Hand-over after the visit to the field-robot operator

The customer builds and runs its own fleet of small four-wheeled crop-scouting robots, and its own workshop repairs them. Every wheel is steered by a standard-size digital radio-control servo with a horn. The present ones fail by stripped gears and by water. They want a stronger servo for the same place, 5,000 a year including spares.

What it must do
- 45 kg cm (4.41 N m) at stall on 8.4 V. Stalls come from kerbs and stones and last under a second.
- 1.3 N m for half of the working time.
- 60 degrees in 0.12 s or less, unloaded at 8.4 V; 180 degrees of travel.
- IP67. The robots work in rain and mud and are hosed down.
- No more than 105 g with the horn, without the lead.

What it must fit
- A plate with a cut-out of 41 x 20.5 mm. Four screws on 48 x 9.5 mm, in the usual cushions, which need 4.3 mm holes.
- Output axis on the centreline, 10 mm from the middle of the cut-out, toward the lead.
- At most 32 mm below the plate's top face, and 56 mm from the base to the top of the fitted horn and its screw.
- Standard 25-tooth output spline, 5.9 mm across, with an M3 centre screw, since old horns stay in use.
- Steering links on M3 screws, 19.5 or 23.5 mm from the axis.
- 6.0 to 8.4 V and pulses of 500 to 2,500 microseconds, through the usual three-way servo plug at 2.54 mm pitch.

Repair and money
- Worn gears must be changed at the bench with hand tools, without soldering.
- They will pay about 60 euros each. We can put at most 15,000 euros into tooling in the first year.

Suppliers and ways of making are open.

---

**Loads and room**

1. **Two load cases.** Stall is 4.41 N m. At the inner link hole that is 4.41 / 0.0195 = 226 N. It is short, so I size it against static strength. The working load is 1.3 N m for half of the time; I aim at 1.5 N m, or 77 N at the link. That load settles heat and wear.

2. **The cut-out sets the width.** The body is 40 x 20 mm, which leaves 0.5 mm at each end and 0.25 mm at each side. Every wheel has to turn inside 20 mm less two walls.

**310:1 in a 20 mm wide box**

3. **Motor.** A brushed motor is cheaper, but its brushes wear and the customer pays for that. I take a brushless motor of 17.4 x 18 mm with Hall sensors, 2.7 mN m per ampere. Limited to 7.4 A it gives 20 mN m.

4. **Ratio.** At 92% a stage, four stages pass 72%. The ratio needed is 4.41 / (0.020 x 0.72), about 306. I use 49/9 x 46/12 x 36/8 x 33/10 = 310. Torque is 7.4 x 0.0027 x 310 x 0.716 = 4.43 N m. Speed is 28,900 / 310 = 93 rpm, or 60 degrees in 0.107 s before drag and run-up.

5. **Four stages, not three.** Three equal stages lose less and need 283:1, or 6.6:1 each. With a 10-tooth pinion of module 0.5 the last wheel would be 33 mm across. The 33-tooth output gear is 17.1 mm over its tips, in a room 17.44 mm wide.

6. **A folded train.** Four stages in a line need 8.7 + 8.7 + 8.7 + 10.75 = 36.9 mm between motor and output; there are 19.45 mm. So the train goes forth, back and forth again. The second shaft stands on the motor's axis, and the first gear runs loose on the third pinion's shaft. A small tower on the gear deck roofs the motor pinion and carries the second shaft's lower bush; the second wheel is a hat that goes over it.

**Teeth and shafts that must survive a kerb**

7. **Steel gears.** All but the motor pinion are case-hardening steel 16MnCr5. Modules grow from 0.3 to 0.5 with the torque, and face widths from 0.9 to 4.4 mm. I estimate root stress at up to 820 MPa at stall and flank stress at about 2,400 MPa, the static limit, which the last two pinions pass at one point of contact. Both are still to be tested, the flanks with wider faces.

8. **Pinions pressed into wheels.** A one-piece cluster leaves a hob no run-out beside the wheel. The teeth of the first, second and third pinion are therefore turned down at one end and pressed into a broached hole of the same form. The teeth carry the torque, and retaining compound fills the play.

9. **Solid second and third pinions.** A fixed 2 mm pin through the second pinion, 2.52 mm at its roots, would leave 0.26 mm under the teeth. Both pinions have ground journals instead, in greased bronze bushes. Bushes also cost less than four more ball bearings.

10. **Output shaft in one piece with its gear.** No joint between the two then has to pass 4.41 N m. At the groove under the spline, 5.3 mm outside and 3 mm inside, the torsional stress at stall is 168 MPa.

11. **Output bearings.** They stand 13.85 mm apart. The mesh pushes with 4.41 / 0.00825 / cos 25° = 590 N. With the link at the horn's top face and pulling the worst way, the upper bearing takes (226 x 24.8 + 590 x 7) / 13.85 = 700 N. I choose 6 x 13 x 3.5, the largest that fits under the raised panel. Its static rating is about 440 N: a safety of 1.8 at 1.5 N m but 0.6 at stall. The tail bearing, 5 x 13 x 4, has 2.7 and 0.9.

**A case that seals, cools and opens**

12. **Aluminium, milled.** I estimate the three case pieces at 38 g in aluminium; in steel they would be 110 g, over the whole limit. Plastic would hold the motor's heat. Die casting needs three dies out of 15,000 euros, and the bearing seats would still be milled. So all three are milled from 6061-T6 and anodised.

13. **Three pieces.** The middle case holds the motor and the gear deck, the top cover the upper shaft ends and mounting ears, the bottom cover closes the electronics. A spigot with 0.02 mm play lines the top cover up with the deck.

14. **Height.** Floor, thermal pad, board, motor and deck take the first 25.6 mm. The ears' underside is 28.7 mm above the base, inside the 32 mm allowed below the plate.

15. **Seals.** A 0.6 mm ring sits in a 0.5 mm deep gland at each seam, 17% squeezed. The screws lie outside it in blind holes and need no seals. The shaft ring is squeezed 18%. A rubber grommet closes the lead's notch.

**Angle, current and heat**

16. **Sensor.** A magnetic sensor needs a second small board at the shaft's tail, well above the main one. A potentiometer fits there directly, and its split blade springs into the tail without play. It serves the price.

17. **Board and wiring.** The board lies under the motor, whose pins are soldered into it. Three short wires go to the sensor and three cores to the plug. No cable moves with the output.

18. **Heat.** 1.5 N m takes 2.5 A. The motor is bonded in its bore, which passes heat to the case; a silicone pad does the same for the transistors. The firmware folds the current back when the case reaches 70 °C.

**Horn**

19. A plain splined horn rocks as the load reverses. This one is slit and clamped by two M2 screws, with M3 threads at 19.5 and 23.5 mm.

**Making**
- Case pieces, horn: milled, tumbled, anodised; the middle case and top cover are masked for it.
- Output shaft: turned, slotted, hobbed, spline broached, case-hardened, ground, nickel plated.
- Wheels: turned, broached, hobbed, hardened.
- Pinions: turned, hobbed, hardened; journals ground. The motor pinion is stainless steel 420.
- Bushes: turned phosphor bronze.
- Grommet: moulded nitrile. Pad: die-cut silicone. Board: four layers, made in a panel.
- Bought: motor, potentiometer, bearings, rings, screws, plug.

**Assembly**
1. Press pinions into wheels, the motor pinion on its shaft, and bushes, shaft ring and bearing into their seats.
2. Screw the potentiometer under the deck, through the tail bearing's seat.
3. Solder motor, lead and sensor wires to the board. Bond the motor in; two lands hold the board and so clock the motor. Seat the grommet.
4. Drop in the tail bearing. Slide the first gear into the tower's window, then add the second gear, output shaft and third gear. Grease.
5. Fit ring and top cover with four M2 screws, then pad, ring and bottom cover with four more.
6. Calibrate centre and travel.

For a gear change, the horn comes off first, then the top cover with its four screws; all gears but the motor pinion then lift out by hand.

**Check against the brief**
- Stall 4.41 N m: missed. The drive's 4.43 N m is only 0.5% over and rests on an estimated 92% a stage; it has to be measured, and the current limit set to suit. At 4.41 N m both output bearings are over their static ratings and the last two pinions' flanks are past their limit at one point of contact. Before release it needs output bearings rated above their stall loads and wider faces on the last two gear pairs, in a case that may grow by the 56 - 50.2 = 5.8 mm and 105 - 94 = 11 g still free. Wider faces also set the pinions' bushes further apart, so the bending of the journals and the load on the bushes have to be worked out again. Whether bearings and gears both go into that height and weight is still to be drawn and added up; then to be tested. The model still has the present output bearings and face widths.
- 1.3 N m half of the time: 1.5 N m estimated; to be tested.
- 60 degrees in 0.12 s: not shown. Unloaded, 1 A through the motor's 7.4 / 8.8 = 0.84 ohm leaves 7.56 V, which gives 0.116 s, and the run-up comes on top. To be measured; if it is too slow, the motor or the ratio must change.
- 180 degrees: met by the mechanics, which turn ±90 degrees and have no hard stop. The firmware has to hold that range; to be tested with it.
- IP67: to be tested. Hosing down needs a water-jet test as well, which IP67 doesn't include; if water gets in, the seals must change.
- 105 g: planned at 88 g; the pieces may add up to 94 g. To be weighed.
- Spline, links: met, 25 teeth on 5.9 mm with an M3 centre thread, and M3 at 19.5 and 23.5 mm. Plate: met for the body, 40 x 20 mm in 41 x 20.5 mm, the 4.3 mm screw holes on 48 x 9.5 mm, and the output axis, 10 mm from the middle toward the lead. The lead's rubber sleeve stands 5.2 mm out of the end wall, so that end has to go through the cut-out first, at a tilt, and the sleeve may have to bend; to be tested.
- 32 mm below the plate: met, 28.7 mm. 56 mm overall: met, 48.3 mm to the horn and 50.2 mm with a 3 mm screw head.
- Supply and pulses: to be tested with the firmware, which isn't in the model yet. The given plug is good for about 3 A and sees 7.4 A at stall, so the firmware cuts the current to 2.5 A once a stall has lasted a second. Whether the plug stands repeated stalls of that length belongs to the test; if not, the customer must be asked for a stronger one.
- Gear change: met for seven of the eight gears, with hexagon keys and no soldering; missed for the motor pinion, which is pressed on the motor's shaft. Motor, board and sensor are bonded or soldered together, so they are replaced with the middle case. We supply it as a spare, calibrated and with all of these, the pinion, the two lower bushes and the lead already fitted. Before release the customer must be asked whether its price is acceptable for a worn motor pinion.
- 60 euros: not costed; prices for parts and tools at 5,000 a year are needed before release. Milling without dies, bushes and the potentiometer serve it. Tooling of 15,000 euros: not costed; only small tools such as broaches and the grommet's mould are needed.

design.py (build123d, millimetres) builds the pieces and their assembly, and ends with product, the parts list, where each made piece names the folder of its shop programs. Its other words: bodies: what moves as one, the first standing still; joins: how the copies of a body hold; joints: a tree, each at 0 in the pose drawn; couples: gears, screws, belts and cables; cables: drawn only; order: each copy with the way it comes from, and how far; show: about six seconds of the product at work; beside: lies by the product; yearly: how many are made in a year; spec: the ratings, loads, sizes and flows of such a product; drives: what moves each axis; tools: tool points with their payload.

FILE: design.py
"""Standard-size 45 kg cm brushless servo in a milled aluminium case, with its lead and a loose clamping horn."""
from math import acos, atan2, cos, degrees, hypot, pi, radians, sin, sqrt, tan
from typing import NamedTuple

from build123d import *


# Case; heights are from the base
case_l, case_w, case_r = 40, 20, 2
low_seam, high_seam, top_z, panel_z, boss_z = 4.8, 26.5, 38.5, 39.6, 41
top_chamfer, step_chamfer, base_chamfer, lead_in = 0.35, 0.3, 0.2, 0.2
output_x = 10
panel_end, panel_w, panel_r, boss_d = -15.2, 15.8, 3.5, 12
ear_l, ear_z, ear_t = 54, 28.7, 2.4
mount_x, mount_y, mount_d, mount_slot, mount_r = 48, 9.5, 4.3, 3.1, 0.3  # standard servo mount
slot_z, slot_h, slot_pitch, slots, slot_depth = 11, 1, 2, 5, 0.8  # cooling slots
slot_x, slot_y, slot_cutter = 16.5, 6.8, 8  # where the slots begin to run out
slot_offset = slot_cutter / 2 - slot_depth
screw_x, screw_y = 17.8, 7.8
screw_d, screw_pitch, screw_head_d, screw_head_h, screw_key = 2, 0.4, 3.4, 2, 1.5
top_screw_l, bottom_screw_l = 14, 8
screw_hole, screw_cbore, top_screw_z, bottom_screw_z = 2.2, 3.6, 36.6, 2.1
top_tap, bottom_tap, tap_drill, drill_past = 4.8, 6.2, 1.6, 1.2

# Seams: a lip with a thin ring round it, inside the screws, whose holes are blind and need no seal
lip_l, lip_w, lip_cut, lip_r = 37.4, 17.4, 5, 3.2
lip_t, lip_h, lip_play = 0.7, 0.9, 0.05  # on the bottom cover
spigot_t, spigot_h, spigot_play = 1, 1.5, 0.02  # on the middle case: it lines the top cover's bearings up with the deck's
case_cord, gland_w, gland_h = 0.6, 0.75, 0.5
floor_z = 2
# Two lands, off centre, hold the board by its edges. The lip is lower under them, so the cover shuts one way round only
land_x, land_l, land_ramp, land_r, land_play = 4, 10, 30, 2.1, 0.05
lip_gap_l, lip_gap_h = 15, 0.45


class Gear(NamedTuple):
    module: float
    teeth: int
    shift: float
    tip_d: float
    angle: float = 20
    backlash: float = 0.02

    @property
    def pitch_r(self):
        return self.module * self.teeth / 2

    @property
    def root_r(self):
        return self.pitch_r - (1.25 - self.shift) * self.module


class Stub(NamedTuple):
    """A pinion's own teeth, turned down to go into its wheel, and the drilled pilot of the wheel's hole."""
    d: float
    pilot: float

    @property
    def mouth(self):
        return self.d - stub_chamfer


class Bush(NamedTuple):
    bore: float
    length: float
    mouth: float

    @property
    def d(self):
        return self.bore + 2 * bush_wall

    @property
    def flange_d(self):
        return self.d + 2 * bush_flange_w


class Shaft(NamedTuple):
    """A pinion cut on its shaft: the journal at the stub's end is the near one, and root_r joins both to the pinion."""
    gear: Gear
    length: float
    stub: Stub
    stub_l: float
    bush: Bush
    near_l: float
    far_l: float
    root_r: float


class Bearing(NamedTuple):
    bore: float
    d: float
    width: float
    inner_ring_d: float
    outer_ring_bore: float


# Four spur stages, 310:1. Tooth roots bear up to 820 MPa at stall and 280 at the rated torque, flanks about 2400 and 1400
motor_pinion, first_wheel = Gear(0.3, 9, 0.5, 3.52), Gear(0.3, 49, -0.5, 15, backlash=0.05)
first_pinion, second_wheel = Gear(0.3, 12, 0.8, 4.58), Gear(0.3, 46, -0.8, 13.9)
second_pinion, third_wheel = Gear(0.4, 8, 0.4, 4.2, 25), Gear(0.4, 36, -0.64, 14.65, 25)  # shifted to the second stage's centres
third_pinion, output_gear = Gear(0.5, 10, 0.35, 6.3, 25), Gear(0.5, 33, -0.35, 17.1, 25, backlash=0.04)
root_fillet = {20: 0.38, 25: 0.3}  # the hob's tip radius in modules, by pressure angle
centre_x = output_x - output_gear.pitch_r - third_pinion.pitch_r
second_x = centre_x - second_wheel.pitch_r - first_pinion.pitch_r
motor_x = centre_x - first_wheel.pitch_r - motor_pinion.pitch_r
second_turn = 180 / second_pinion.teeth  # each gear stands with its teeth in the next one's gaps
first_turn = (180 - second_turn * second_wheel.teeth) / first_pinion.teeth
motor_turn = -first_turn * first_wheel.teeth / motor_pinion.teeth

# The second and third pinion are cut on their shafts, which run in bronze bushes at both ends
second_root_r, third_root_r, foot_mouth = 0.25, 0.4, 0.25  # a bore's mouth clears the root radius of its journal
pin_bush, head_bush, foot_bush = Bush(2, 2.4, second_root_r), Bush(2.5, 2.8, third_root_r), Bush(2.5, 1.65, foot_mouth)
bush_wall, bush_flange_w, bush_flange_h, bush_proud, flange_play = 0.75, 0.5, 0.4, 0.1, 0.1
running_play, end_play, press, hard_press, ring_play = 0.03, 0.05, 0.02, 0.01, 0.02

# The stack of gears on the sunk deck
deck_z, deck_top, gear_room_z = 24, 25.6, 35.6
first_stub, second_stub, third_stub, stub_play, stub_chamfer, stub_csk = Stub(4, 3.5), Stub(3.6, 2.7), Stub(5.5, 4.4), 0.02, 0.15, 120
first_z, first_w, first_l, first_bore = deck_top + bush_proud + end_play, 0.9, 2.5, 2.52  # the first gear runs on the third pinion's shaft
first_chamfer = 0.3  # keeps the first pinion's tips off the output gear above it
tower_d, tower_z, window_z, window_r = 7, 30.45, 27.8, 7.65
second_z, second_w, hat_d, hat_bore, hat_roof = 26.9, 1.2, 9.6, 7.6, 2.1
roof_z, stack_z = tower_z + bush_proud + end_play, gear_room_z - bush_proud - end_play
third_z, third_w, third_proud = first_z + first_l + end_play, 2.5, 0.05
second_shaft = Shaft(second_pinion, stack_z - roof_z, second_stub, hat_roof, pin_bush, pin_bush.length, pin_bush.length, second_root_r)
third_shaft = Shaft(third_pinion, stack_z - third_z, third_stub, third_w + third_proud, head_bush, head_bush.length,
                    first_l + foot_bush.length, third_root_r)
motor_pinion_l, well_d, well_l = 2, 1.6, 0.8  # pressed on until it is flush with the shaft's end; the well takes retaining compound
bush_seat_l, bush_pilot_l, bush_lead_in, ream_stock = 2.8, 3.3, 0.15, 0.2

# Output
spline_teeth, spline_d, spline_root_d, spline_land = 25, 5.9, 5.35, 0.15  # standard 25T servo spline
spline_z, tip_z, tip_chamfer = 40.9, 45.7, 0.6
tip_thread, tip_pitch, tip_thread_l, tip_drill, tip_drill_l, tip_csk = 3, 0.5, 5, 2.5, 6.5, 3.7
runout_d, runout_z = 5.3, 40.4  # the groove that the spline ends in
output_z, output_w, shoulder_d, neck_d, output_float = third_z, 4.4, 6.6, 6.2, 0.1
shoulder_z = gear_room_z - output_float
top_bearing, tail_bearing = Bearing(6, 13, 3.5, 8, 11.2), Bearing(5, 13, 4, 7.6, 11.2)  # 618/6 and 619/5, open
plating, seat_fit, seat_relief = 0.01, 0.01, 0.15  # the top bearing is pressed into its seat, the tail bearing slides into its own
journal_d, tail_d = (bearing.bore - 2 * plating - seat_fit for bearing in (top_bearing, tail_bearing))  # before plating
tail_z = 21.5
neck_z = tail_z + tail_bearing.width
key_w, key_l, key_depth = 1.78, 3.4, 2.5
shaft_cord, shaft_gland_d, shaft_gland_z, shaft_hole = 0.8, 7.3, 40.2, 6.2

# Motor, potentiometer and board
motor_d, motor_l, motor_bore, pinion_bore = 17.4, 18, 17.43, 4.6
motor_shaft_d, motor_shaft_l, motor_boss_d, motor_boss_h = 1.5, 3.4, 4.4, 0.6
motor_pin_r, motor_pin_step = 7.2, 13.6
motor_pins = [0.7, 0.5, 0.5, 0.7, 0.5, 0.5, 0.7, 0.5]  # terminals 1 to 8: the thick ones are the phases
deck_screw_d, deck_screw_pitch, deck_screw_l, deck_screw_y = 1.6, 0.35, 4, 4.6
deck_hole, deck_cbore, deck_screw_z = 1.8, 3.3, 19.7
pot_l, pot_w, pot_h, pot_bush_d, pot_bush_h, pot_hole, pot_shaft_d, pot_shaft_h = 11, 12.4, 4.5, 4, 2, 4.05, 2.5, 5.3
pot_tag_x, pot_tag_pitch, pot_tag_l = 4.5, 2.5, 2
bay_end, bay_w, bay_cut, bay_z = 18, 14.7, 3, 18.5
board_t, board_play, board_z, board_end = 1, 0.25, low_seam, 16.4
board_w = lip_w - 2 * (lip_t + board_play)
lead_pad_x, lead_pad_pitch, lead_hole = 14.5, 2.4, 1.1
sensor_pad_x, sensor_pad_y, sensor_pad_pitch, sensor_hole, pin_clearance = 12, 4.3, 1.8, 0.7, 0.25
pad_x, pad_l, pad_w, pad_t, pad_r = -6.2, 13, 10, 2.5, 1  # the transistors squeeze the pad to 2

# Grommet, lead and plug
core_d, lead_z = 1.6, 6.8
collar_w, collar_h, collar_t = 7.6, 4.5, 1.3
sleeve_w, sleeve_h, sleeve_l, sleeve_taper = 6.8, 3.8, 3.9, 4
notch_w, notch_z, flange_w, flange_t, flange_z = 6.4, 8.6, 9, 1.4, 9.8  # the flange bears on the wall above and beside the notch
neck_squeeze, core_hole, core_pitch = 0.25, 1.4, 1.8  # the grommet is oversize in its notch and undersize on each core
plug_l, plug_w, plug_t, plug_pitch, plug_key = 14, 7.9, 2.6, 2.54, 0.6  # JR servo plug, for 0.64 square pins
plug_grip_l, plug_grip, socket_w, contact_w, contact_l, contact_z = 4.5, 0.15, 1, 1.7, 11, 1
plug_at, plug_axis, plug_across = (49.1, -16.1, 6.7), (0.56, 0.81, -0.19), (0.59, -0.22, 0.78)

# Horn
horn_at, horn_turn = (-16.85, -30.65, 0), 2
hub_d, hub_h, arm_w, arm_t, neck_r = 14.4, 6, 7.2, 3.5, 5
link_xs, link_thread, link_pitch, link_csk, link_boss_d, link_boss_z, link_boss_r = (19.5, 23.5), 3, 0.5, 3.6, 5.2, 0.5, 2
horn_cbore, horn_cbore_h, horn_hole, horn_chamfer = 7.2, 1.1, 3.1, 0.25
slit_w, relief_x, relief_d = 0.8, 9, 2.6
clamp_x, clamp_z, clamp_seat, clamp_from, clamp_to, clamp_h, clamp_r = 5.2, 2.4, 2.4, 2.6, 8.3, 4.8, 1
socket_h, socket_pilot, socket_pilot_h, socket_play = 3, 5.35, 3.4, 0.02

UP = (Align.CENTER, Align.CENTER, Align.MIN)
DOWN = (Align.CENTER, Align.CENTER, Align.MAX)
corners = [(sx * screw_x, sy * screw_y) for sx in (1, -1) for sy in (1, -1)]
deck_screws = [(output_x, side * deck_screw_y) for side in (1, -1)]
pin_angles = [180 - (k - (len(motor_pins) - 1) / 2) * motor_pin_step for k in range(len(motor_pins))]
pin_spots = [(motor_pin_r * cos(radians(a)), motor_pin_r * sin(radians(a))) for a in pin_angles]
lead_pads = [(lead_pad_x, k * lead_pad_pitch) for k in (-1, 0, 1)]
sensor_pads = [(sensor_pad_x, sensor_pad_y + k * sensor_pad_pitch) for k in (-1, 0, 1)]


def level(z):
    return Plane.XY.offset(z)


def rim(builder, z):
    """The outer edges of the flat faces at that height."""
    return [e for f in builder.faces().filter_by(Plane.XY) if abs(f.center().Z - z) < 1e-4 for e in f.outer_wire().edges()]


def seat(d, depth, mouth=lead_in):
    """A flat-bottomed bore with a chamfered mouth, down from z = 0."""
    with BuildPart() as bore:
        Cylinder(d / 2, depth, align=DOWN)
        Cone(d / 2, d / 2 + mouth, mouth, align=DOWN)
    return bore.part


def case_outline(length=case_l):
    with BuildSketch() as outline:
        RectangleRounded(length, case_w, case_r)
    return outline.sketch


def seam_outline(grow=0):
    """The outside of the lips, or a line that far outside it."""
    with BuildSketch() as outline:
        Rectangle(lip_l + 2 * grow, lip_w + 2 * grow)
        chamfer(outline.vertices(), lip_cut + grow * (2 - sqrt(2)))
        fillet(outline.vertices(), lip_r + grow)
    return outline.sketch


def ear_outline():
    with BuildSketch() as outline:
        add(case_outline(ear_l))
        with GridLocations(mount_x, mount_y, 2, 2):
            Circle(mount_d / 2, mode=Mode.SUBTRACT)
        with GridLocations(ear_l, mount_y, 2, 2):
            Rectangle(ear_l - mount_x, mount_slot, mode=Mode.SUBTRACT)
        fillet(outline.vertices().filter_by(lambda v: abs(v.X) > ear_l / 2 - mount_r and abs(v.Y) < case_w / 2 - case_r - mount_r), mount_r)
    return outline.sketch


def panel_outline():
    with BuildSketch() as outline:
        with Locations((panel_end, 0)):
            Rectangle(output_x - panel_end, panel_w, align=(Align.MIN, Align.CENTER))
        fillet(outline.vertices().group_by(Axis.X)[0], panel_r)
        with Locations((output_x, 0)):
            Circle(panel_w / 2)
    return outline.sketch


def recess_outline():
    """The room for the board and the bottom cover's lip, narrowed by the two lands."""
    land_y, wall_y = board_w / 2 + land_play, lip_w / 2 + lip_play
    ramp_l = (wall_y - land_y) / tan(radians(land_ramp))
    with BuildSketch() as outline:
        add(seam_outline(lip_play))
        with Locations((land_x, 0)), PolarLocations((wall_y + land_y) / 2, 2, start_angle=90):
            Trapezoid(land_l + 2 * ramp_l, wall_y - land_y, land_ramp, rotation=90, mode=Mode.SUBTRACT)
        fillet(outline.vertices().filter_by(lambda v: abs(abs(v.X - land_x) - land_l / 2 - ramp_l) < 1e-3), land_r)
    return outline.sketch


def bay_outline():
    """The room for potentiometer and capacitor; its long sides leave a narrow ledge for the board's bare margin."""
    with BuildSketch() as outline:
        with Locations((motor_x, 0)):
            Rectangle(bay_end - motor_x, bay_w, align=(Align.MIN, Align.CENTER))
        chamfer(outline.vertices().group_by(Axis.X)[-1], bay_cut)
        fillet(outline.vertices(), lip_r + lip_play)
    return outline.sketch


def bush_seat(bush, depth):
    """The reamed seat of a bush and the recess for its flange, down from z = 0."""
    with BuildPart() as bore:
        Cylinder(bush.flange_d / 2 + flange_play / 2, bush_flange_h - bush_proud, align=DOWN)
        with Locations((0, 0, bush_proud - bush_flange_h)):
            add(seat(bush.d, depth + bush_proud - bush_flange_h, bush_lead_in))
    return bore.part


def slot_path(sx, sy):
    """The way of the slot cutter's centre round one corner."""
    x, y = case_l / 2 + slot_offset, case_w / 2 + slot_offset
    with BuildLine() as path:
        FilletPolyline((sx * slot_x, sy * y), (sx * x, sy * y), (sx * x, sy * slot_y), radius=case_r + slot_offset)
    return path.wire()


def toothed(gear, tip_d=None):
    """Involute teeth with the root fillets that the hob leaves, one tooth on +X; tip_d shortens them."""
    angle, step, tip, nose = radians(gear.angle), 2 * pi / gear.teeth, (tip_d or gear.tip_d) / 2, root_fillet[gear.angle] * gear.module
    thick = gear.module * (pi / 2 + 2 * gear.shift * tan(angle)) - gear.backlash
    nose_x = (pi * gear.module - thick) / 2 - (gear.pitch_r - gear.root_r) * tan(angle) - nose * (1 - sin(angle)) / cos(angle)

    def root(slope):
        """Radius and angle from the tooth's middle of what the hob's nose cuts where it has that slope."""
        x, y = nose_x + nose * sin(slope), gear.root_r + nose * (1 - cos(slope))
        lag = (gear.pitch_r - y) * tan(slope)
        return hypot(lag, y), step / 2 - (x - lag) / gear.pitch_r - atan2(lag, y)

    def flank(r):
        roll = acos(gear.pitch_r * cos(angle) / r)
        return r, thick / (2 * gear.pitch_r) + tan(angle) - angle - tan(roll) + roll

    def spots(polar, side, turn=0):
        return [(r * cos(turn + side * a), r * sin(turn + side * a)) for r, a in polar]

    hollow = [root((pi / 2 - angle) * k / 4) for k in (4, 3, 2)]
    rise = hollow[:1] + [flank(hollow[0][0] + (tip - hollow[0][0]) * k / 4) for k in range(1, 5)]
    with BuildLine() as tooth:
        Spline(spots(rise, -1))
        RadiusArc(spots(rise, -1)[-1], spots(rise, 1)[-1], -tip)
        Spline(spots(rise[::-1], 1))
        Spline(spots(hollow + [(gear.root_r, step / 2)], 1) + spots(hollow[::-1], -1, step))
    return Face(Wire([edge.rotate(Axis.Z, degrees(k * step)) for k in range(gear.teeth) for edge in tooth.edges()]))


def serration(play=0):
    """The corners of the spline's section."""
    tip, root, step = spline_d / 2 + play, spline_root_d / 2 + play, 2 * pi / spline_teeth
    land = spline_land / spline_d
    tooth = [(root, land - step / 2), (tip, -land), (tip, land), (root, step / 2 - land)]
    return [(r * cos(k * step + a), r * sin(k * step + a)) for k in range(spline_teeth) for r, a in tooth]


def make_bottom_cover():
    with BuildPart() as cover:
        extrude(case_outline(), low_seam)
        chamfer(rim(cover, 0), base_chamfer)
        extrude(level(low_seam) * seam_outline(), lip_h)
        extrude(level(floor_z) * seam_outline(-lip_t), low_seam, mode=Mode.SUBTRACT)
        chamfer(cover.edges().group_by(Axis.Z)[-1], lead_in)
        with Locations((land_x, 0, low_seam + lip_gap_h)):
            Box(lip_gap_l, case_w, lip_h, align=UP, mode=Mode.SUBTRACT)
        with Locations(Plane.XY.reverse()), Locations(corners):
            CounterBoreHole(screw_hole / 2, screw_cbore / 2, bottom_screw_z, low_seam)
    return cover.part


def make_middle_case():
    with BuildPart() as case:
        extrude(level(low_seam) * case_outline(), high_seam - low_seam)
        with BuildSketch([level(slot_z + k * slot_pitch) for k in range(slots)]):
            for sx in (1, -1):
                for sy in (1, -1):
                    SlotArc(slot_path(sx, sy), slot_cutter)
        extrude(amount=slot_h, mode=Mode.SUBTRACT)

        # Gear deck: spigot, tower over the motor pinion with a window that nests the first wheel, seats
        extrude(level(high_seam) * seam_outline(), spigot_h)
        chamfer(rim(case, high_seam + spigot_h), lead_in)
        extrude(level(deck_top) * seam_outline(-spigot_t), tower_z - deck_top, mode=Mode.SUBTRACT)
        with Locations((second_x, 0, deck_top)):
            Cylinder(tower_d / 2, tower_z - deck_top, align=UP)
        chamfer(rim(case, tower_z), lead_in)
        with Locations((centre_x, 0, deck_top)):
            Cylinder(window_r, window_z - deck_top, align=UP, mode=Mode.SUBTRACT)
            add(bush_seat(foot_bush, foot_bush.length), mode=Mode.SUBTRACT)
            Hole((foot_bush.d - ream_stock) / 2, foot_bush.length + bush_pilot_l - bush_seat_l)
        with Locations((second_x, 0, tower_z)):
            add(bush_seat(pin_bush, tower_z - window_z), mode=Mode.SUBTRACT)
        with Locations((output_x, 0, deck_top)):
            add(seat(tail_bearing.d + seat_fit, deck_top - tail_z), mode=Mode.SUBTRACT)
            CounterBoreHole(pot_hole / 2, tail_bearing.outer_ring_bore / 2, deck_top - tail_z + seat_relief, deck_top - bay_z)
        with Locations([(x, y, tail_z) for x, y in deck_screws]):
            CounterBoreHole(deck_hole / 2, deck_cbore / 2, tail_z - deck_screw_z, tail_z - bay_z)

        # From below: seal gland, board recess, motor bore, electronics bay, grommet notch
        extrude(level(low_seam) * seam_outline(gland_w), gland_h, mode=Mode.SUBTRACT)
        extrude(level(low_seam) * recess_outline(), board_t, mode=Mode.SUBTRACT)
        with BuildSketch(Plane((land_x, 0, low_seam + gland_h), x_dir=(0, 1, 0), z_dir=(1, 0, 0))):
            Trapezoid(board_w + 2 * (land_play + lead_in), lead_in, 45, align=(Align.CENTER, Align.MIN))
        extrude(amount=lip_gap_l / 2, both=True, mode=Mode.SUBTRACT)
        extrude(level(low_seam) * bay_outline(), bay_z - low_seam, mode=Mode.SUBTRACT)
        with Locations((motor_x, 0, low_seam)):
            Cylinder(motor_bore / 2, deck_z - low_seam, align=UP, mode=Mode.SUBTRACT)
            Cylinder(pinion_bore / 2, window_z - low_seam, align=UP, mode=Mode.SUBTRACT)
        with Locations((case_l / 2, 0, notch_z)):
            Box(2 * (case_l / 2 - bay_end + flange_t), notch_w, notch_z, align=DOWN, mode=Mode.SUBTRACT)

        for face, depth in ((level(high_seam), top_tap), (Plane.XY.reverse().offset(-low_seam), bottom_tap)):
            with Locations(face), Locations(corners):
                Cylinder(screw_d / 2, depth, align=DOWN, mode=Mode.SUBTRACT)
                Cylinder(tap_drill / 2, depth + drill_past, align=DOWN, mode=Mode.SUBTRACT)
    return case.part


def make_top_cover():
    with BuildPart() as cover:
        extrude(level(high_seam) * case_outline(), top_z - high_seam)
        chamfer(rim(cover, top_z), top_chamfer)
        extrude(level(ear_z) * ear_outline(), ear_t)
        extrude(level(top_z) * panel_outline(), panel_z - top_z)
        chamfer(rim(cover, panel_z), step_chamfer)
        with Locations((output_x, 0, panel_z)):
            Cylinder(boss_d / 2, boss_z - panel_z, align=UP)
        chamfer(rim(cover, boss_z), step_chamfer)
        with Locations([(x, y, top_z) for x, y in corners]):
            CounterBoreHole(screw_hole / 2, screw_cbore / 2, top_z - top_screw_z, top_z - high_seam)

        # Seal gland, gear room, seats for bushes, bearing and shaft ring
        extrude(level(high_seam) * seam_outline(gland_w), gland_h, mode=Mode.SUBTRACT)
        extrude(level(high_seam) * seam_outline(spigot_play), gear_room_z - high_seam, mode=Mode.SUBTRACT)
        with Locations(Plane.XY.reverse().offset(-gear_room_z)):
            for x, bush in ((centre_x, head_bush), (second_x, pin_bush)):
                with Locations((x, 0)):
                    add(bush_seat(bush, bush_seat_l), mode=Mode.SUBTRACT)
                    Hole((bush.d - ream_stock) / 2, bush_pilot_l)
            with Locations((output_x, 0)):
                add(seat(top_bearing.d - seat_fit, top_bearing.width), mode=Mode.SUBTRACT)
                Hole(top_bearing.outer_ring_bore / 2, top_bearing.width + seat_relief)
                CounterBoreHole(shaft_hole / 2, shaft_gland_d / 2, shaft_gland_z - gear_room_z, boss_z - gear_room_z)
    return cover.part


def end_bevel(d, z, size):
    """The ring that a 45 degree chamfer takes off the upper end of teeth."""
    with BuildPart() as ring:
        with BuildSketch(Plane.XZ):
            Polygon((d / 2 - size, z), (d / 2 + size, z), (d / 2 + size, z - 2 * size), align=None)
        revolve(axis=Axis.Z)
    return ring.part


def make_output_shaft():
    """z = 0 is the gear's underside."""
    with BuildPart() as shaft:
        with BuildSketch(level(spline_z - output_z)):
            Polygon(*serration(), align=None)
        extrude(amount=tip_z - spline_z)
        add(end_bevel(spline_d, tip_z - output_z, tip_chamfer), mode=Mode.SUBTRACT)

        # Gear, journal, tail, slot for the potentiometer's blade
        steps = [(0, tail_z), (tail_d - 2 * lead_in, tail_z), (tail_d, tail_z + lead_in), (tail_d, neck_z), (neck_d, neck_z), (neck_d, output_z),
                 (shoulder_d, output_z), (shoulder_d, shoulder_z), (journal_d, shoulder_z), (journal_d, runout_z - lead_in),
                 (journal_d - 2 * lead_in, runout_z), (runout_d, runout_z), (runout_d, spline_z), (0, spline_z)]
        with BuildSketch(Plane.XZ):
            Polygon(*[(d / 2, z - output_z) for d, z in steps], align=None)
        revolve(axis=Axis.Z)
        extrude(toothed(output_gear), output_w)
        with Locations((0, 0, tip_z - output_z)):
            CounterSinkHole(tip_thread / 2, tip_csk / 2, tip_thread_l, 90)
            Hole(tip_drill / 2, tip_drill_l)
        with BuildSketch(level(tail_z - output_z)):
            SlotOverall(key_l, key_w)
        extrude(amount=key_depth, mode=Mode.SUBTRACT)
    return shaft.part


def stubbed(gear, length, stub, stub_l):
    """A pinion's teeth, with the stub at the bottom; their full ends stop the press."""
    with BuildPart() as teeth:
        extrude(toothed(gear), length)
        with BuildSketch(Plane.XZ):
            Polygon((stub.d / 2 - stub_chamfer, 0), (gear.tip_d, 0), (gear.tip_d, stub_l), (stub.d / 2, stub_l), (stub.d / 2, stub_chamfer), align=None)
        revolve(axis=Axis.Z, mode=Mode.SUBTRACT)
    return teeth.part


def journal(bush, length, root_r):
    """A ground journal for that bush, up from z = 0, with a radius at its root."""
    r = (bush.bore - running_play) / 2
    with BuildPart() as pin:
        with BuildSketch(Plane.XZ):
            with BuildLine():
                Polyline((r + root_r, 0), (0, 0), (0, length), (r - lead_in, length), (r, length - lead_in), (r, root_r))
                RadiusArc((r, root_r), (r + root_r, 0), -root_r)
            make_face()
        revolve(axis=Axis.Z)
    return pin.part


def pinion_shaft(shaft):
    with BuildPart() as part:
        add(stubbed(shaft.gear, shaft.length, shaft.stub, shaft.stub_l))
        for face, length in ((Plane.XY.reverse(), shaft.near_l), (level(shaft.length), shaft.far_l)):
            with Locations(face):
                add(journal(shaft.bush, length, shaft.root_r))
    return part.part


def stub_hole(gear, stub):
    """The broached hole in a wheel: centred by a light press on the stub's tips, free on its flanks, clear of its root fillets."""
    with BuildSketch() as hole:
        add(toothed(gear._replace(backlash=gear.backlash - stub_play), stub.d - hard_press))
        Circle(stub.pilot / 2)
    return hole.sketch


def stub_seat(gear, stub, depth):
    """That hole, down from z = 0, with a countersink that leads the stub in."""
    with BuildPart() as hole:
        extrude(stub_hole(gear, stub), -depth)
        Cone(0, stub.mouth / 2, stub.mouth / 2 / tan(radians(stub_csk / 2)), align=DOWN)
    return hole.part


def make_first_pinion():
    """The bore's mouth is rounded to the journal's root radius, which spares the thin rim under the teeth."""
    r = first_bore / 2
    with BuildPart() as part:
        add(stubbed(first_pinion, first_l, first_stub, first_w))
        with BuildSketch(Plane.XZ):
            with BuildLine():
                Polyline((r + third_root_r, first_l), (0, first_l), (0, 0), (r, 0), (r, first_l - third_root_r))
                RadiusArc((r, first_l - third_root_r), (r + third_root_r, first_l), third_root_r)
            make_face()
        revolve(axis=Axis.Z, mode=Mode.SUBTRACT)
        add(end_bevel(first_pinion.tip_d, first_l, first_chamfer), mode=Mode.SUBTRACT)
    return part.part


def make_second_pinion():
    return pinion_shaft(second_shaft)


def make_third_pinion():
    return pinion_shaft(third_shaft)


def make_motor_pinion():
    with BuildPart() as part:
        extrude(toothed(motor_pinion), motor_pinion_l)
        with Locations(Plane.XY.reverse()):
            CounterSinkHole((motor_shaft_d - hard_press) / 2, motor_shaft_d / 2 + lead_in / 2, motor_pinion_l, 90)
        with Locations((0, 0, motor_pinion_l)):
            Hole(well_d / 2, well_l)
    return part.part


def flat_wheel(gear, width, pinion, stub):
    with BuildPart() as wheel:
        extrude(toothed(gear), width)
        with Locations((0, 0, width)):
            add(stub_seat(pinion, stub, width), mode=Mode.SUBTRACT)
    return wheel.part


def make_first_wheel():
    return flat_wheel(first_wheel, first_w, first_pinion, first_stub)


def make_second_wheel():
    """A hat that goes over the tower."""
    height = roof_z + hat_roof - second_z
    with BuildPart() as wheel:
        Cylinder(hat_d / 2, height, align=UP)
        chamfer(rim(wheel, height), step_chamfer)
        extrude(toothed(second_wheel), second_w)
        Cylinder(hat_bore / 2, height - hat_roof, align=UP, mode=Mode.SUBTRACT)
        with Locations((0, 0, height)):
            add(stub_seat(second_pinion, second_stub, hat_roof), mode=Mode.SUBTRACT)
    return wheel.part


def make_third_wheel():
    return flat_wheel(third_wheel, third_w, third_pinion, third_stub)


def flanged_bush(bush):
    """z = 0 is the flange's face."""
    with BuildPart() as part:
        Cylinder(bush.flange_d / 2, bush_flange_h, align=UP)
        Cylinder((bush.d + press) / 2, bush.length, align=UP)
        chamfer(rim(part, bush.length), lead_in)
        with Locations(Plane.XY.reverse()):
            CounterSinkHole(bush.bore / 2, bush.bore / 2 + bush.mouth, bush.length, 90)
    return part.part


def make_pin_bush():
    return flanged_bush(pin_bush)


def make_head_bush():
    return flanged_bush(head_bush)


def make_foot_bush():
    return flanged_bush(foot_bush)


def horn_outline():
    with BuildSketch() as outline:
        Circle(hub_d / 2)
        SlotCenterPoint((link_xs[1] / 2, 0), (link_xs[1], 0), arm_w)
        fillet(outline.vertices().filter_by_position(Axis.X, 0, hub_d / 2).filter_by(lambda v: abs(v.Y) > 1), neck_r)
    return outline.sketch


def link_boss_outline():
    with BuildSketch() as outline:
        with Locations([(x, 0) for x in link_xs]):
            Circle(link_boss_d / 2)
        fillet(outline.vertices().filter_by(lambda v: abs(v.Y) > 1), link_boss_r)
    return outline.sketch


def clamp_seat_outline(side):
    """The recess for one clamp screw's head; the two screws enter from opposite sides."""
    with BuildSketch() as outline:
        with Locations((side * (clamp_from + clamp_to) / 2, -side * (clamp_seat + hub_d / 4))):
            RectangleRounded(clamp_to - clamp_from, hub_d / 2, clamp_r)
    return outline.sketch


def make_horn():
    with BuildPart() as horn:
        extrude(level(hub_h - arm_t) * horn_outline(), arm_t)
        chamfer(rim(horn, hub_h), horn_chamfer)
        Cylinder(hub_d / 2, hub_h - arm_t, align=UP)
        extrude(level(link_boss_z) * link_boss_outline(), hub_h - arm_t - link_boss_z)
        with Locations((0, 0, hub_h)):
            add(seat(horn_cbore, horn_cbore_h, horn_chamfer), mode=Mode.SUBTRACT)
            Hole(horn_hole / 2, hub_h)
        with Locations((relief_x, 0, hub_h)):
            CounterSinkHole(relief_d / 2, relief_d / 2 + horn_chamfer, hub_h, 90)
        with Locations([(x, 0, hub_h) for x in link_xs]):
            CounterSinkHole(link_thread / 2, link_csk / 2, hub_h, 90)
        Cylinder(socket_pilot / 2, socket_pilot_h, align=UP, mode=Mode.SUBTRACT)
        with BuildSketch():
            Polygon(*serration(socket_play), align=None)
        extrude(amount=socket_h, mode=Mode.SUBTRACT)
        for side in (1, -1):
            extrude(clamp_seat_outline(side), clamp_h, mode=Mode.SUBTRACT)
            with Locations(Plane((side * clamp_x, 0, clamp_z), z_dir=(0, side, 0))):
                Cylinder(screw_d / 2, hub_d / 2, align=UP, mode=Mode.SUBTRACT)
                Cylinder(screw_hole / 2, hub_d / 2, align=DOWN, mode=Mode.SUBTRACT)
        with Locations((relief_x, 0)):
            Box(relief_x + hub_d, slit_w, hub_h, align=(Align.MAX, Align.CENTER, Align.MIN), mode=Mode.SUBTRACT)
    return horn.part


def lead_section():
    """A hole for each core: the ribbon is slit here, so that the rubber closes all round them."""
    with BuildSketch() as outline:
        with GridLocations(core_pitch, 1, 3, 1):
            Circle(core_hole / 2)
    return outline.sketch


def make_grommet():
    """Its origin is where the lead leaves the end wall."""
    wall, step = case_l / 2 - bay_end, (case_l - lip_l) / 2 - lip_play
    toe, top = step + lip_play - gland_w, notch_z + neck_squeeze - lead_z
    seam, gland, lip = (low_seam + h - lead_z for h in (0, gland_h, lip_h))
    with BuildPart() as grommet:
        with BuildSketch(Plane.YZ):
            RectangleRounded(collar_w, collar_h, 0.5)
        extrude(amount=collar_t)
        with BuildSketch(Plane.YZ.offset(collar_t)):
            RectangleRounded(sleeve_w, sleeve_h, 0.6)
        extrude(amount=sleeve_l, taper=sleeve_taper)
        with BuildSketch(Plane.XZ):  # neck, stepped over case ring and lip
            Polygon((0, seam), (0, top), (-wall - flange_t, top), (-wall - flange_t, lip), (-step, lip), (-step, gland), (-toe, gland), (-toe, seam), align=None)
        extrude(amount=notch_w / 2 + neck_squeeze, both=True)
        with BuildSketch(Plane((-case_l / 2, 0, lip))):  # flange, shaped to the bay's end
            with Locations((bay_end - flange_t, 0)):
                Rectangle(wall, flange_w, align=(Align.MIN, Align.CENTER))
            add(bay_outline(), mode=Mode.INTERSECT)
        extrude(amount=flange_z - lead_z - lip)
        extrude(Plane.YZ * lead_section(), collar_t + sleeve_l, both=True, mode=Mode.SUBTRACT)
    return grommet.part


def board_outline(margin=0):
    """The board's edge, cut short for the grommet's flange, or a line that far inside it."""
    with BuildSketch() as outline:
        add(seam_outline(-lip_t - board_play - margin))
        with Locations((board_end - margin, 0)):
            Rectangle(case_l, case_w, align=(Align.MIN, Align.CENTER), mode=Mode.SUBTRACT)
    return outline.sketch


def make_board():
    with BuildPart() as board:
        with BuildSketch():
            add(board_outline())
            for (x, y), d in zip(pin_spots, motor_pins):
                with Locations((motor_x + x, y)):
                    Circle((d + pin_clearance) / 2, mode=Mode.SUBTRACT)
            for spots, d in ((lead_pads, lead_hole), (sensor_pads, sensor_hole)):
                with Locations(spots):
                    Circle(d / 2, mode=Mode.SUBTRACT)
        extrude(amount=board_t)
    return board.part


def make_thermal_pad():
    with BuildPart() as pad:
        with BuildSketch():
            RectangleRounded(pad_l, pad_w, pad_r)
        extrude(amount=pad_t)
    return pad.part


# Bought parts

def make_motor_stator():
    """Can, end plates, winding and pins; z = 0 is the front face. It has no mounting holes, and an insulating label covers its back round the shaft."""
    can, plate, winding_bore = 0.5, 2.2, 8.6
    with BuildPart() as stator:
        Cylinder(motor_d / 2, motor_l, align=DOWN)
        chamfer(rim(stator, 0), 0.4)
        Cylinder(motor_boss_d / 2, motor_boss_h, align=UP)
        with BuildSketch(Plane.XZ):
            with Locations((0, -motor_l / 2)):
                Rectangle(motor_d / 2 - can, motor_l - 2 * plate, align=(Align.MIN, Align.CENTER))
            with Locations((winding_bore / 2, -motor_l / 2)):
                Rectangle(motor_d / 2, motor_l - 2 * plate - 2, align=(Align.MIN, Align.CENTER), mode=Mode.SUBTRACT)
        revolve(axis=Axis.Z, mode=Mode.SUBTRACT)
        with Locations((0, 0, motor_boss_h)):
            Hole(motor_shaft_d / 2 + ring_play, motor_l + motor_boss_h)
        for (x, y), d in zip(pin_spots, motor_pins):
            with Locations((x, y, -motor_l)):
                Cylinder(d / 2, 2.15 if d > 0.5 else 1.8, align=DOWN)
    return stator.part


def make_motor_rotor():
    """The shaft's tail lies open, and stands on an anvil while the pinion is pressed on."""
    magnet_d, magnet_l, spacer_d, spacer_l = 8, 11.6, 3, 13.5
    with BuildPart() as rotor:
        with Locations((0, 0, motor_shaft_l)):
            Cylinder(motor_shaft_d / 2, motor_shaft_l + motor_l - 0.2, align=DOWN)
        with Locations((0, 0, -motor_l / 2)):
            Cylinder(magnet_d / 2, magnet_l)
            Cylinder(spacer_d / 2, spacer_l)
    return rotor.part


def make_pot_body():
    """z = 0 is the mounting face."""
    with BuildPart() as body:
        with BuildSketch():
            RectangleRounded(pot_l, pot_w, 2.5)
        extrude(amount=-pot_h)
        Cylinder(pot_bush_d / 2, pot_bush_h, align=UP)
        chamfer(rim(body, pot_bush_h), lead_in)
        with Locations((0, 0, pot_bush_h)):
            Hole(pot_shaft_d / 2 + ring_play, pot_bush_h + 2)
        with Locations((0, 0, -2)):
            Cylinder(3.3, 1.2, align=DOWN, mode=Mode.SUBTRACT)
        with Locations((0, deck_screw_y), (0, -deck_screw_y)):
            Hole(deck_screw_d / 2, pot_h)
        with Locations([(pot_tag_x, k * pot_tag_pitch, -pot_h) for k in (-1, 0, 1)]):
            Box(0.3, 1, pot_tag_l, align=DOWN)
    return body.part


def make_pot_shaft():
    """Its split blade springs into the output shaft's slot, so that the angle is read without play."""
    blade_w, blade_l, split_w, split_l = 1.8, 2.6, 0.5, 4
    with BuildPart() as shaft:
        with Locations((0, 0, -2.05)):
            Cylinder(3.1, 1.1, align=DOWN)
            Cylinder(pot_shaft_d / 2, pot_shaft_h + 2.05, align=UP)
        with Locations([(0, side * (blade_w + pot_shaft_d) / 2, pot_shaft_h) for side in (1, -1)]):
            Box(pot_shaft_d, pot_shaft_d, blade_l, align=DOWN, mode=Mode.SUBTRACT)
        chamfer(rim(shaft, pot_shaft_h), lead_in)
        with Locations((0, 0, pot_shaft_h)):
            Box(2 * pot_shaft_d, split_w, split_l, align=DOWN, mode=Mode.SUBTRACT)
    return shaft.part


def make_inner_ring(bearing):
    with BuildPart() as ring:
        Cylinder(bearing.inner_ring_d / 2, bearing.width, align=UP)
        Cylinder(bearing.bore / 2, bearing.width, align=UP, mode=Mode.SUBTRACT)
    return ring.part


def make_outer_ring(bearing):
    """With its balls and cage."""
    with BuildPart() as ring:
        Cylinder(bearing.d / 2, bearing.width, align=UP)
        chamfer(ring.edges().filter_by(GeomType.CIRCLE), 0.15)
        with Locations((0, 0, 0), (0, 0, bearing.width)):
            Cylinder(bearing.outer_ring_bore / 2, 0.4, mode=Mode.SUBTRACT)
        Cylinder(bearing.inner_ring_d / 2 + ring_play, bearing.width, align=UP, mode=Mode.SUBTRACT)
    return ring.part


def make_screw(d, length, head_d, head_h, key):
    with BuildPart() as screw:
        Cylinder(head_d / 2, head_h, align=UP)
        Cylinder(d / 2, length, align=DOWN)
        chamfer(rim(screw, head_h) + rim(screw, -length), d / 10)
        with BuildSketch(level(head_h)):
            RegularPolygon(key / 2, 6, major_radius=False)
        extrude(amount=-0.55 * head_h, mode=Mode.SUBTRACT)
    return screw.part


def make_o_ring(bore, cord):
    with BuildPart() as ring:
        Torus((bore + cord) / 2, cord / 2)
    return ring.part


def make_case_ring():
    """A round ring, stretched over the lip."""
    path = seam_outline(case_cord / 2).wire()
    with BuildPart() as ring:
        with BuildSketch(Plane(path @ 0, z_dir=path % 0)):
            Circle(case_cord / 2)
        sweep(path=path)
    return ring.part


def make_plug_shell():
    """z = 0 is the mating face; the latches are on +Y."""
    with BuildPart() as shell:
        with BuildSketch() as nose:
            Rectangle(plug_w, plug_t)
            chamfer(nose.vertices().group_by(Axis.Y)[0], plug_key)
        extrude(amount=plug_l)
        with BuildSketch(level(plug_l)) as grip:
            Rectangle(plug_w + 2 * plug_grip, plug_t + 2 * plug_grip)
            chamfer(grip.vertices().group_by(Axis.Y)[0], plug_key)
        extrude(amount=-plug_grip_l)
        with BuildSketch():
            with GridLocations(plug_pitch, 1, 3, 1):
                Rectangle(contact_w, contact_w)
        extrude(amount=(contact_w - socket_w) / 2, taper=45, mode=Mode.SUBTRACT)
        with GridLocations(plug_pitch, 1, 3, 1):
            Box(socket_w, socket_w, contact_z, align=UP, mode=Mode.SUBTRACT)
            with Locations((0, 0, contact_z)):
                Box(contact_w, contact_w, plug_l, align=UP, mode=Mode.SUBTRACT)
            with Locations((0, plug_t / 2, 3.2)):
                Box(contact_w, plug_t, 5.5, align=UP, mode=Mode.SUBTRACT)
            with Locations((0, plug_t / 2, 5.2)):
                Box(1.2, (plug_t - contact_w) / 2, 4, align=(Align.CENTER, Align.MAX, Align.MIN))
    return shell.part


def make_contact():
    """A plain socket, without its crimp and the window that the shell's latch drops into"""
    with BuildPart() as contact:
        Box(contact_w, contact_w, contact_l, align=UP)
        Box(socket_w, socket_w, 6, align=UP, mode=Mode.SUBTRACT)
    return contact.part


plug_plane = Plane(plug_at, x_dir=Vector(plug_across) - Vector(plug_across).project_to_line(Vector(plug_axis)), z_dir=plug_axis)

# The lead's middle core from the grommet, through the hank, toward the plug: x, y, z and the ribbon's roll
lead_way = [(case_l / 2 + collar_t + sleeve_l, 0, lead_z, 0), (34, 2.2, 6.2, 15), (42.6, 6.8, 5.2, 45), (48.2, 10.6, 4.3, 75), (50.6, 14.4, 4, 90), (49.8, 19, 4, 90),
            (47.6, 23.4, 4, 90), (45.2, 26.8, 4, 90), (45.2, 29.4, 4, 90), (47.6, 29.2, 4, 90), (50, 25.8, 4, 90), (52.2, 20, 4, 90),
            (52.3, 15, 4.3, 90), (50.6, 9.5, 4.4, 90), (48.2, 4, 4.1, 90), (47.9, 0.4, 3.8, 90), (50.6, 0.2, 3.8, 90), (51.7, 4.4, 3.9, 90),
            (52.9, 9.5, 4, 90), (54, 14.5, 4, 90), (53.9, 20, 4, 90), (52.6, 25.2, 4, 90), (51.2, 29.5, 4, 90), (52, 33, 4, 90),
            (54.2, 32.2, 4, 90), (55, 26, 4, 90), (55.6, 20, 4, 90), (55.7, 14.8, 4.3, 90), (55, 9.2, 4.6, 90), (53.6, 4.2, 4.8, 90),
            (54.6, 0.8, 4.8, 90), (57.4, 1.2, 4.8, 90), (58, 5, 4.8, 90), (57.8, 10.5, 4.7, 90), (57.4, 15.4, 4.2, 90), (57.3, 21, 4, 90),
            (56.8, 27, 4, 90), (56.2, 31.2, 4, 90), (57.6, 33.4, 4, 90), (59.3, 31.5, 4, 90), (59.9, 27, 4, 90), (60.2, 21, 3.9, 90),
            (59.9, 14.5, 3.3, 75), (58.4, 8.5, 1.7, 25), (56.8, 3, 1.3, 10), (57, -1, 2.3, 35)]
sensor_way = [(12.5, 10.6), (8.5, 12.6), (3.5, 13.2), (1.2, 11.6), (3.5, 9.8), (8.5, 9.6)]  # x and z
tie_at, tie_w, tie_h, tie_d, tie_turns, tie_pitch = (55.6, 14.4, 4.2), 12.8, 6.8, 1.3, 3, 1.4


def run(points):
    """A cable on the case through these points, heading at each from the one before to the one after."""
    ways = [(points[min(k + 1, len(points) - 1)] - p).normalized() + (p - points[max(k - 1, 0)]).normalized() if 0 < k < len(points) - 1
            else points[min(k + 1, len(points) - 1)] - points[max(k - 1, 0)] for k, p in enumerate(points)]
    return [["case", [round(v, 2) for v in p], [round(v, 3) for v in way.normalized()]] for p, way in zip(points, ways)]


def lead_core(k):
    """Core k (-1 ground, 0 plus, 1 signal) from its pad to its contact."""
    middle = [Vector(p[:3]) for p in lead_way]
    points = [Vector(*lead_pads[k + 1], board_z + board_t + 0.5), *[Vector(x, k * core_pitch, lead_z) for x in (bay_end - flange_t, middle[0].X)]]
    for (_, at, way), (*_, roll) in list(zip(run(middle), lead_way))[1:]:
        left = Vector(0, 0, 1).cross(Vector(way)).normalized()
        points.append(Vector(at) + (left * cos(radians(roll)) + Vector(0, 0, sin(radians(roll)))) * k * core_d)
    return run(points + [plug_plane.from_local_coords((k * plug_pitch, 0, z)) for z in (plug_l + 0.5, contact_z + contact_l)])


def sensor_wire(k):
    """From a tag of the potentiometer to its pad, with slack to solder it while the board is out."""
    tag, pad = Vector(output_x + pot_tag_x, k * pot_tag_pitch, bay_z - pot_h - pot_tag_l), Vector(*sensor_pads[k + 1], board_z + board_t)
    slack = [Vector(x, tag.Y + (pad.Y - tag.Y) * n / len(sensor_way), z) for n, (x, z) in enumerate(sensor_way)]
    return run([tag, *slack, pad + Vector(0, 0, 1), pad])


def twist_tie():
    def spot(step):
        c, s = cos(step * pi / 6), sin(step * pi / 6)
        along = (step / 12 - tie_turns / 2) * tie_pitch
        return Vector(tie_at) + Vector(tie_w / 2 * c / abs(c or 1) ** 0.5, along, tie_h / 2 * s / abs(s or 1) ** 0.5)
    points = [spot(step) for step in range(1, 12 * tie_turns + 2)]
    return run(points + [points[-1] + Vector(-0.8, 2.5, 0.6)])

if __name__ == "__main__":
    small_bush, case_ring, contact = make_pin_bush(), make_case_ring(), make_contact()
    top_screw, bottom_screw = (make_screw(screw_d, length, screw_head_d, screw_head_h, screw_key) for length in (top_screw_l, bottom_screw_l))
    deck_screw = make_screw(deck_screw_d, deck_screw_l, 3, 1.6, 1.5)
    over, upright = (180, 0, 0), (0, 0, 0)
    assembly = Compound(children=[
        Location((0, 0, 0)) * make_middle_case(),  # Middle case-1
        Location((0, 0, 0)) * make_top_cover(),  # Top cover-1
        Location((0, 0, 0)) * make_bottom_cover(),  # Bottom cover-1
        Location((output_x, 0, output_z)) * make_output_shaft(),  # Output shaft-1
        Location((centre_x, 0, stack_z), over) * make_third_pinion(),  # Third pinion-1
        Location((centre_x, 0, stack_z - third_proud), over) * make_third_wheel(),  # Third wheel-1
        Location((second_x, 0, roof_z), (0, 0, second_turn)) * make_second_pinion(),  # Second pinion-1
        Location((second_x, 0, second_z), (0, 0, second_turn)) * make_second_wheel(),  # Second wheel-1
        Location((centre_x, 0, first_z), (0, 0, first_turn)) * make_first_pinion(),  # First pinion-1
        Location((centre_x, 0, first_z), (0, 0, first_turn)) * make_first_wheel(),  # First wheel-1
        Location((motor_x, 0, deck_z + motor_shaft_l - motor_pinion_l), (0, 0, motor_turn)) * make_motor_pinion(),  # Motor pinion-1
        *[Location((second_x, 0, z), way) * small_bush for z, way in ((gear_room_z - bush_proud, upright), (tower_z + bush_proud, over))],  # Pin bush
        Location((centre_x, 0, gear_room_z - bush_proud)) * make_head_bush(),  # Head bush-1
        Location((centre_x, 0, deck_top + bush_proud), over) * make_foot_bush(),  # Foot bush-1
        Location((output_x, 0, gear_room_z)) * make_inner_ring(top_bearing),  # Bearing inner ring-1
        Location((output_x, 0, gear_room_z)) * make_outer_ring(top_bearing),  # Bearing outer ring-1
        Location((output_x, 0, tail_z)) * make_inner_ring(tail_bearing),  # Tail bearing inner ring-1
        Location((output_x, 0, tail_z)) * make_outer_ring(tail_bearing),  # Tail bearing outer ring-1
        Location((motor_x, 0, deck_z)) * make_motor_stator(),  # Motor stator-1
        Location((motor_x, 0, deck_z)) * make_motor_rotor(),  # Motor rotor-1
        Location((output_x, 0, bay_z)) * make_pot_body(),  # Potentiometer body-1
        Location((output_x, 0, bay_z)) * make_pot_shaft(),  # Potentiometer shaft-1
        *[Location((x, y, deck_screw_z)) * deck_screw for x, y in deck_screws],  # Deck screw
        Location((0, 0, board_z)) * make_board(),  # Control board-1
        Location((pad_x, 0, floor_z)) * make_thermal_pad(),  # Thermal pad-1
        Location((case_l / 2, 0, lead_z)) * make_grommet(),  # Grommet-1
        *[Location((0, 0, z + gland_h / 2)) * case_ring for z in (high_seam, low_seam)],  # Case ring
        Location((output_x, 0, shaft_gland_z - 0.5)) * make_o_ring(top_bearing.bore, shaft_cord),  # Shaft ring-1
        *[Location((x, y, top_screw_z)) * top_screw for x, y in corners],  # Top screw
        *[Location((x, y, bottom_screw_z), over) * bottom_screw for x, y in corners],  # Bottom screw
        Location(plug_plane) * make_plug_shell(),  # Plug shell-1
        *[Location(plug_plane) * Location((k * plug_pitch, 0, contact_z)) * contact for k in (-1, 0, 1)],  # Plug contact
        Location(horn_at, (0, 0, horn_turn)) * make_horn(),  # Horn-1
    ])


def copies(name, first, last):
    return [f"{name}-{k}" for k in range(first, last + 1)]


def thread(male, d, pitch, start, end):
    return {"male": male, "d": d, "pitch": pitch, "from": list(start), "to": list(end)}


def case_screw(length):
    return {"bought": f"socket cap screw M2x{length}, 3.4 head, A2", "material": "stainless steel 304", "finish": "stainless steel",
            "threads": [thread(True, screw_d, screw_pitch, (0, 0, 0), (0, 0, -length))]}


def steel_gear(folder):
    return {"folder": folder, "material": "case-hardening steel 16MnCr5", "finish": "steel"}


def bronze(folder):
    return {"folder": folder, "material": "phosphor bronze", "finish": "bronze"}


def ball_bearing(name, bearing, grams):
    return {"bought": f"ball bearing {name} {bearing.bore}x{bearing.d}x{bearing.width}", "material": "bearing steel 100Cr6", "finish": "steel", "grams": grams}


def anodised(folder):
    return {"folder": folder, "material": "aluminium 6061-T6", "finish": "black anodised aluminium"}


def hinge(name, x, z, **more):
    return {"name": name, "type": "hinge", "on": "case", "moves": name, "at": [x, 0, z], "axis": [0, 0, 1], **more}


def mesh(follows, drive, pinion_gear, wheel_gear, between):
    return {"follows": follows, "drive": drive, "ratio": -wheel_gear.teeth / pinion_gear.teeth, "between": between}


def put(names, way, travel=30):
    return {"put": names if isinstance(names, list) else [names], "from": way, "travel": travel}


above, below = [0, 0, 1], [0, 0, -1]
pot_threads = [thread(False, deck_screw_d, deck_screw_pitch, (0, y, 0), (0, y, -pot_h)) for y in (deck_screw_y, -deck_screw_y)]
# The motor is listed at 7.4 V and 8.8 A stall; on a full battery of 8.4 V the board limits it to 7.4 A
motor = "brushless DC motor 17.4 x 18, 7.4 V, 15 W, 2.7 mNm/A, with Hall sensors"
pot = "servo potentiometer 5k linear, endless, split blade shaft"
nitrile = {"material": "rubber NBR", "finish": "black rubber"}

product = {
    "name": "Standard-size 45 kg cm brushless servo with clamping horn",
    "yearly": 5000,
    "pieces": {
        "Middle case": anodised("middle_case"),
        "Top cover": anodised("top_cover"),
        "Bottom cover": anodised("bottom_cover"),
        "Horn": anodised("horn"),
        "Output shaft": {**steel_gear("output_shaft"), "finish": "nickel"},
        "Third pinion": steel_gear("third_pinion"),
        "Third wheel": steel_gear("third_wheel"),
        "Second pinion": steel_gear("second_pinion"),
        "Second wheel": steel_gear("second_wheel"),
        "First pinion": steel_gear("first_pinion"),
        "First wheel": steel_gear("first_wheel"),
        "Motor pinion": {"folder": "motor_pinion", "material": "stainless steel 420", "finish": "stainless steel"},
        "Pin bush": bronze("pin_bush"),
        "Head bush": bronze("head_bush"),
        "Foot bush": bronze("foot_bush"),
        "Control board": {"folder": "control_board", "material": "FR4", "finish": "green"},
        "Thermal pad": {"folder": "thermal_pad", "material": "silicone", "finish": "grey rubber"},
        "Grommet": {"folder": "grommet", **nitrile},
        # The top bearing is the largest that fits under the panel. With the link pulling the worst way, its static safety is
        # 1.8 at the rated torque and 0.6 at stall; the tail bearing's is 2.7 and 0.9
        "Bearing inner ring": ball_bearing("618/6 open", top_bearing, 0.6),
        "Bearing outer ring": ball_bearing("618/6 open", top_bearing, 1.3),
        "Tail bearing inner ring": ball_bearing("619/5 open", tail_bearing, 0.7),
        "Tail bearing outer ring": ball_bearing("619/5 open", tail_bearing, 1.5),
        "Motor stator": {"bought": motor, "material": "steel", "finish": "zinc steel", "grams": 17.5},
        "Motor rotor": {"bought": motor, "material": "steel", "finish": "steel", "grams": 4.5},
        "Potentiometer body": {"bought": pot, "material": "PBT-GF30", "finish": "black plastic", "grams": 1.1, "threads": pot_threads},
        "Potentiometer shaft": {"bought": pot, "material": "brass", "finish": "brass", "grams": 0.7},
        # All screws go in with thread locker; the case screws at 0.25 N m
        "Deck screw": {"bought": f"ISO4762 M{deck_screw_d}x{deck_screw_l}"},
        "Top screw": case_screw(top_screw_l),
        "Bottom screw": case_screw(bottom_screw_l),
        "Case ring": {"bought": f"O-ring 30 x {case_cord} NBR", **nitrile},
        "Shaft ring": {"bought": f"ORING {top_bearing.bore}x{shaft_cord}", **nitrile},
        "Plug shell": {"bought": "JR servo plug shell, 3-way, 2.54 pitch", "material": "PBT-GF30", "finish": "black plastic", "grams": 0.25},
        "Plug contact": {"bought": "JR crimp socket contact for 22 AWG, gold plated", "material": "phosphor bronze", "finish": "gold", "grams": 0.08},
    },
    "bodies": {
        "case": ["Middle case-1"],
        # The inner rings are slip fits and turn with the shaft by friction
        "output": ["Output shaft-1", "Bearing inner ring-1", "Tail bearing inner ring-1", "Potentiometer shaft-1"],
        "third gear": ["Third pinion-1", "Third wheel-1"],
        "second gear": ["Second pinion-1", "Second wheel-1"],
        "first gear": ["First pinion-1", "First wheel-1"],
        "rotor": ["Motor rotor-1", "Motor pinion-1"],
    },
    "joins": [
        *[[f"{n} wheel-1", f"{n} pinion-1", "press"] for n in ("First", "Second", "Third")],  # retaining compound fills the flanks' play
        ["Motor pinion-1", "Motor rotor-1", "press"],  # the anvil under the shaft's tail takes the force
        *[[name, "Top cover-1", "press"] for name in ("Pin bush-1", "Head bush-1", "Bearing outer ring-1")],
        *[[name, "Middle case-1", "press"] for name in ("Pin bush-2", "Foot bush-1")],
        ["Motor stator-1", "Middle case-1", "glue"],  # retaining compound, which also passes the motor's heat
        ["Control board-1", "Motor stator-1", "solder"],
        ["Thermal pad-1", "Bottom cover-1", "glue"],  # self-adhesive
        *[[name, "Plug shell-1", "snap"] for name in copies("Plug contact", 1, 3)],
    ],
    "joints": [  # the output has no hard stop: the controller keeps it to its range. Journals and teeth run in grease
        hinge("output", output_x, gear_room_z, range=[-90, 90]),
        hinge("third gear", centre_x, third_z),
        hinge("second gear", second_x, roof_z),
        hinge("first gear", centre_x, first_z),
        hinge("rotor", motor_x, deck_z),
    ],
    "couples": [
        mesh("third gear", "output", third_pinion, output_gear, ["Third pinion-1", "Output shaft-1"]),
        mesh("second gear", "third gear", second_pinion, third_wheel, ["Second pinion-1", "Third wheel-1"]),
        mesh("first gear", "second gear", first_pinion, second_wheel, ["First pinion-1", "Second wheel-1"]),
        mesh("rotor", "first gear", motor_pinion, first_wheel, ["Motor pinion-1", "First wheel-1"]),
    ],
    # Peak: 7.4 A x 2.7 mN m/A x 310 x 0.92 for each of four meshes. Speed, unloaded: 28,900 rpm / 310. Rated: a third of the peak, an estimate.
    # The rated torque takes 2.5 A, and is held for about nine minutes from cold, or half of the time; 1.1 N m is held for good.
    # Beyond that the thermistor beside the motor folds the current back, and keeps the case at 70 C.
    "drives": [{"joint": "output", "by": ["Motor stator-1", "Motor rotor-1"], "rated": 1.5, "peak": 4.41, "speed": 560, "brake": False}],
    # The rated pull acts at the inner link hole of the fitted horn, which here lies beside the servo
    "tools": [{"on": "Output shaft-1", "at": [output_x + link_xs[0], 0, tip_z - socket_pilot_h + hub_h], "payload_kg": 7.5}],
    # Supply rail: 6.0 to 8.4 V from the receiver, 1 A unloaded, 7.4 A at stall, on the lead's plus and ground cores.
    # Logic rail: 5 V, 30 mA, from the regulator on the board, for controller, current amplifier, Hall sensors and potentiometer.
    # Motor: three half bridges on the board, limited pulse by pulse through a shunt and amplifier; its three phase and five Hall pins are soldered straight in.
    # Angle sensor: potentiometer on three wires to the controller's converter. Command: pulses of 3 to 5 V on the lead's signal core.
    # There is no brake, fan, fuse or stop button: cutting the supply stops the drive.
    # Position loop, range, current limit, heat limit and stall cut-off are the controller's firmware, which is left out
    # The lead's cores are bonded into the grommet, whose flange takes a tug.
    "cables": [
        *[{"d": core_d, "finish": "black plastic", "through": lead_core(k)} for k in (-1, 0, 1)],
        *[{"d": 0.8, "finish": f"{colour} plastic", "through": sensor_wire(k)} for k, colour in ((-1, "black"), (0, "white"), (1, "red"))],
        {"d": tie_d, "finish": "black plastic", "through": twist_tie()},
    ],
    "order": [
        {"put": ["Middle case-1"]},
        put(["Pin bush-2", "Foot bush-1"], above),
        put(["Potentiometer body-1", "Potentiometer shaft-1"], below),
        put(copies("Deck screw", 1, 2), above),
        {"group": "motor", "steps": [{"put": ["Motor stator-1", "Motor rotor-1"]}, put("Motor pinion-1", above), put("Control board-1", below)]},
        put("@motor", below),  # the board enters between the lands, and clocks the motor before its compound sets
        put("Grommet-1", below),  # it is on the lead before the lead is soldered
        put(["Tail bearing outer ring-1", "Tail bearing inner ring-1"], above),
        {"group": "first gear", "steps": [{"put": ["First wheel-1"]}, put("First pinion-1", above)]},
        {"put": ["@first gear"], "path": [[3, 0, 0], [0, 0, 30]]},  # laid on the deck and pushed into the tower's window; all gears lift out by hand
        {"group": "second gear", "steps": [{"put": ["Second wheel-1"]}, put("Second pinion-1", above)]},
        put("@second gear", above),
        put("Output shaft-1", above),
        {"group": "third gear", "steps": [{"put": ["Third wheel-1"]}, put("Third pinion-1", below)]},
        put("@third gear", above),
        put("Case ring-1", above),
        {"group": "top cover", "steps": [{"put": ["Top cover-1"]}, put(["Pin bush-1", "Head bush-1"], below), put("Shaft ring-1", below),
                                         put(["Bearing outer ring-1", "Bearing inner ring-1"], below)]},
        put("@top cover", above),
        put(copies("Top screw", 1, 4), above),
        {"group": "bottom cover", "steps": [{"put": ["Bottom cover-1"]}, put("Thermal pad-1", above), put("Case ring-2", above)]},
        put("@bottom cover", below),
        put(copies("Bottom screw", 1, 4), below),
        {"group": "plug", "steps": [{"put": ["Plug shell-1"]}, put(copies("Plug contact", 1, 3), list(plug_plane.z_dir))]},
        put("@plug", above),
        put("Horn-1", above),
    ],
    "show": [
        {"move": {"output": 90}, "seconds": 1.2},
        {"move": {"output": -90}, "seconds": 2},
        {"move": {"output": 45}, "seconds": 1.5},
        {"move": {"output": 0}, "seconds": 1},
    ],
    "beside": ["Horn-1"],  # its M3x6 centre screw and two M2x6 clamp screws come in a bag and are left out
    "spec": {"grams": 88, "volts": 8.4, "ip": 67, "loads": [{"joint": "output", "newton_metres": 4.41}]},
}
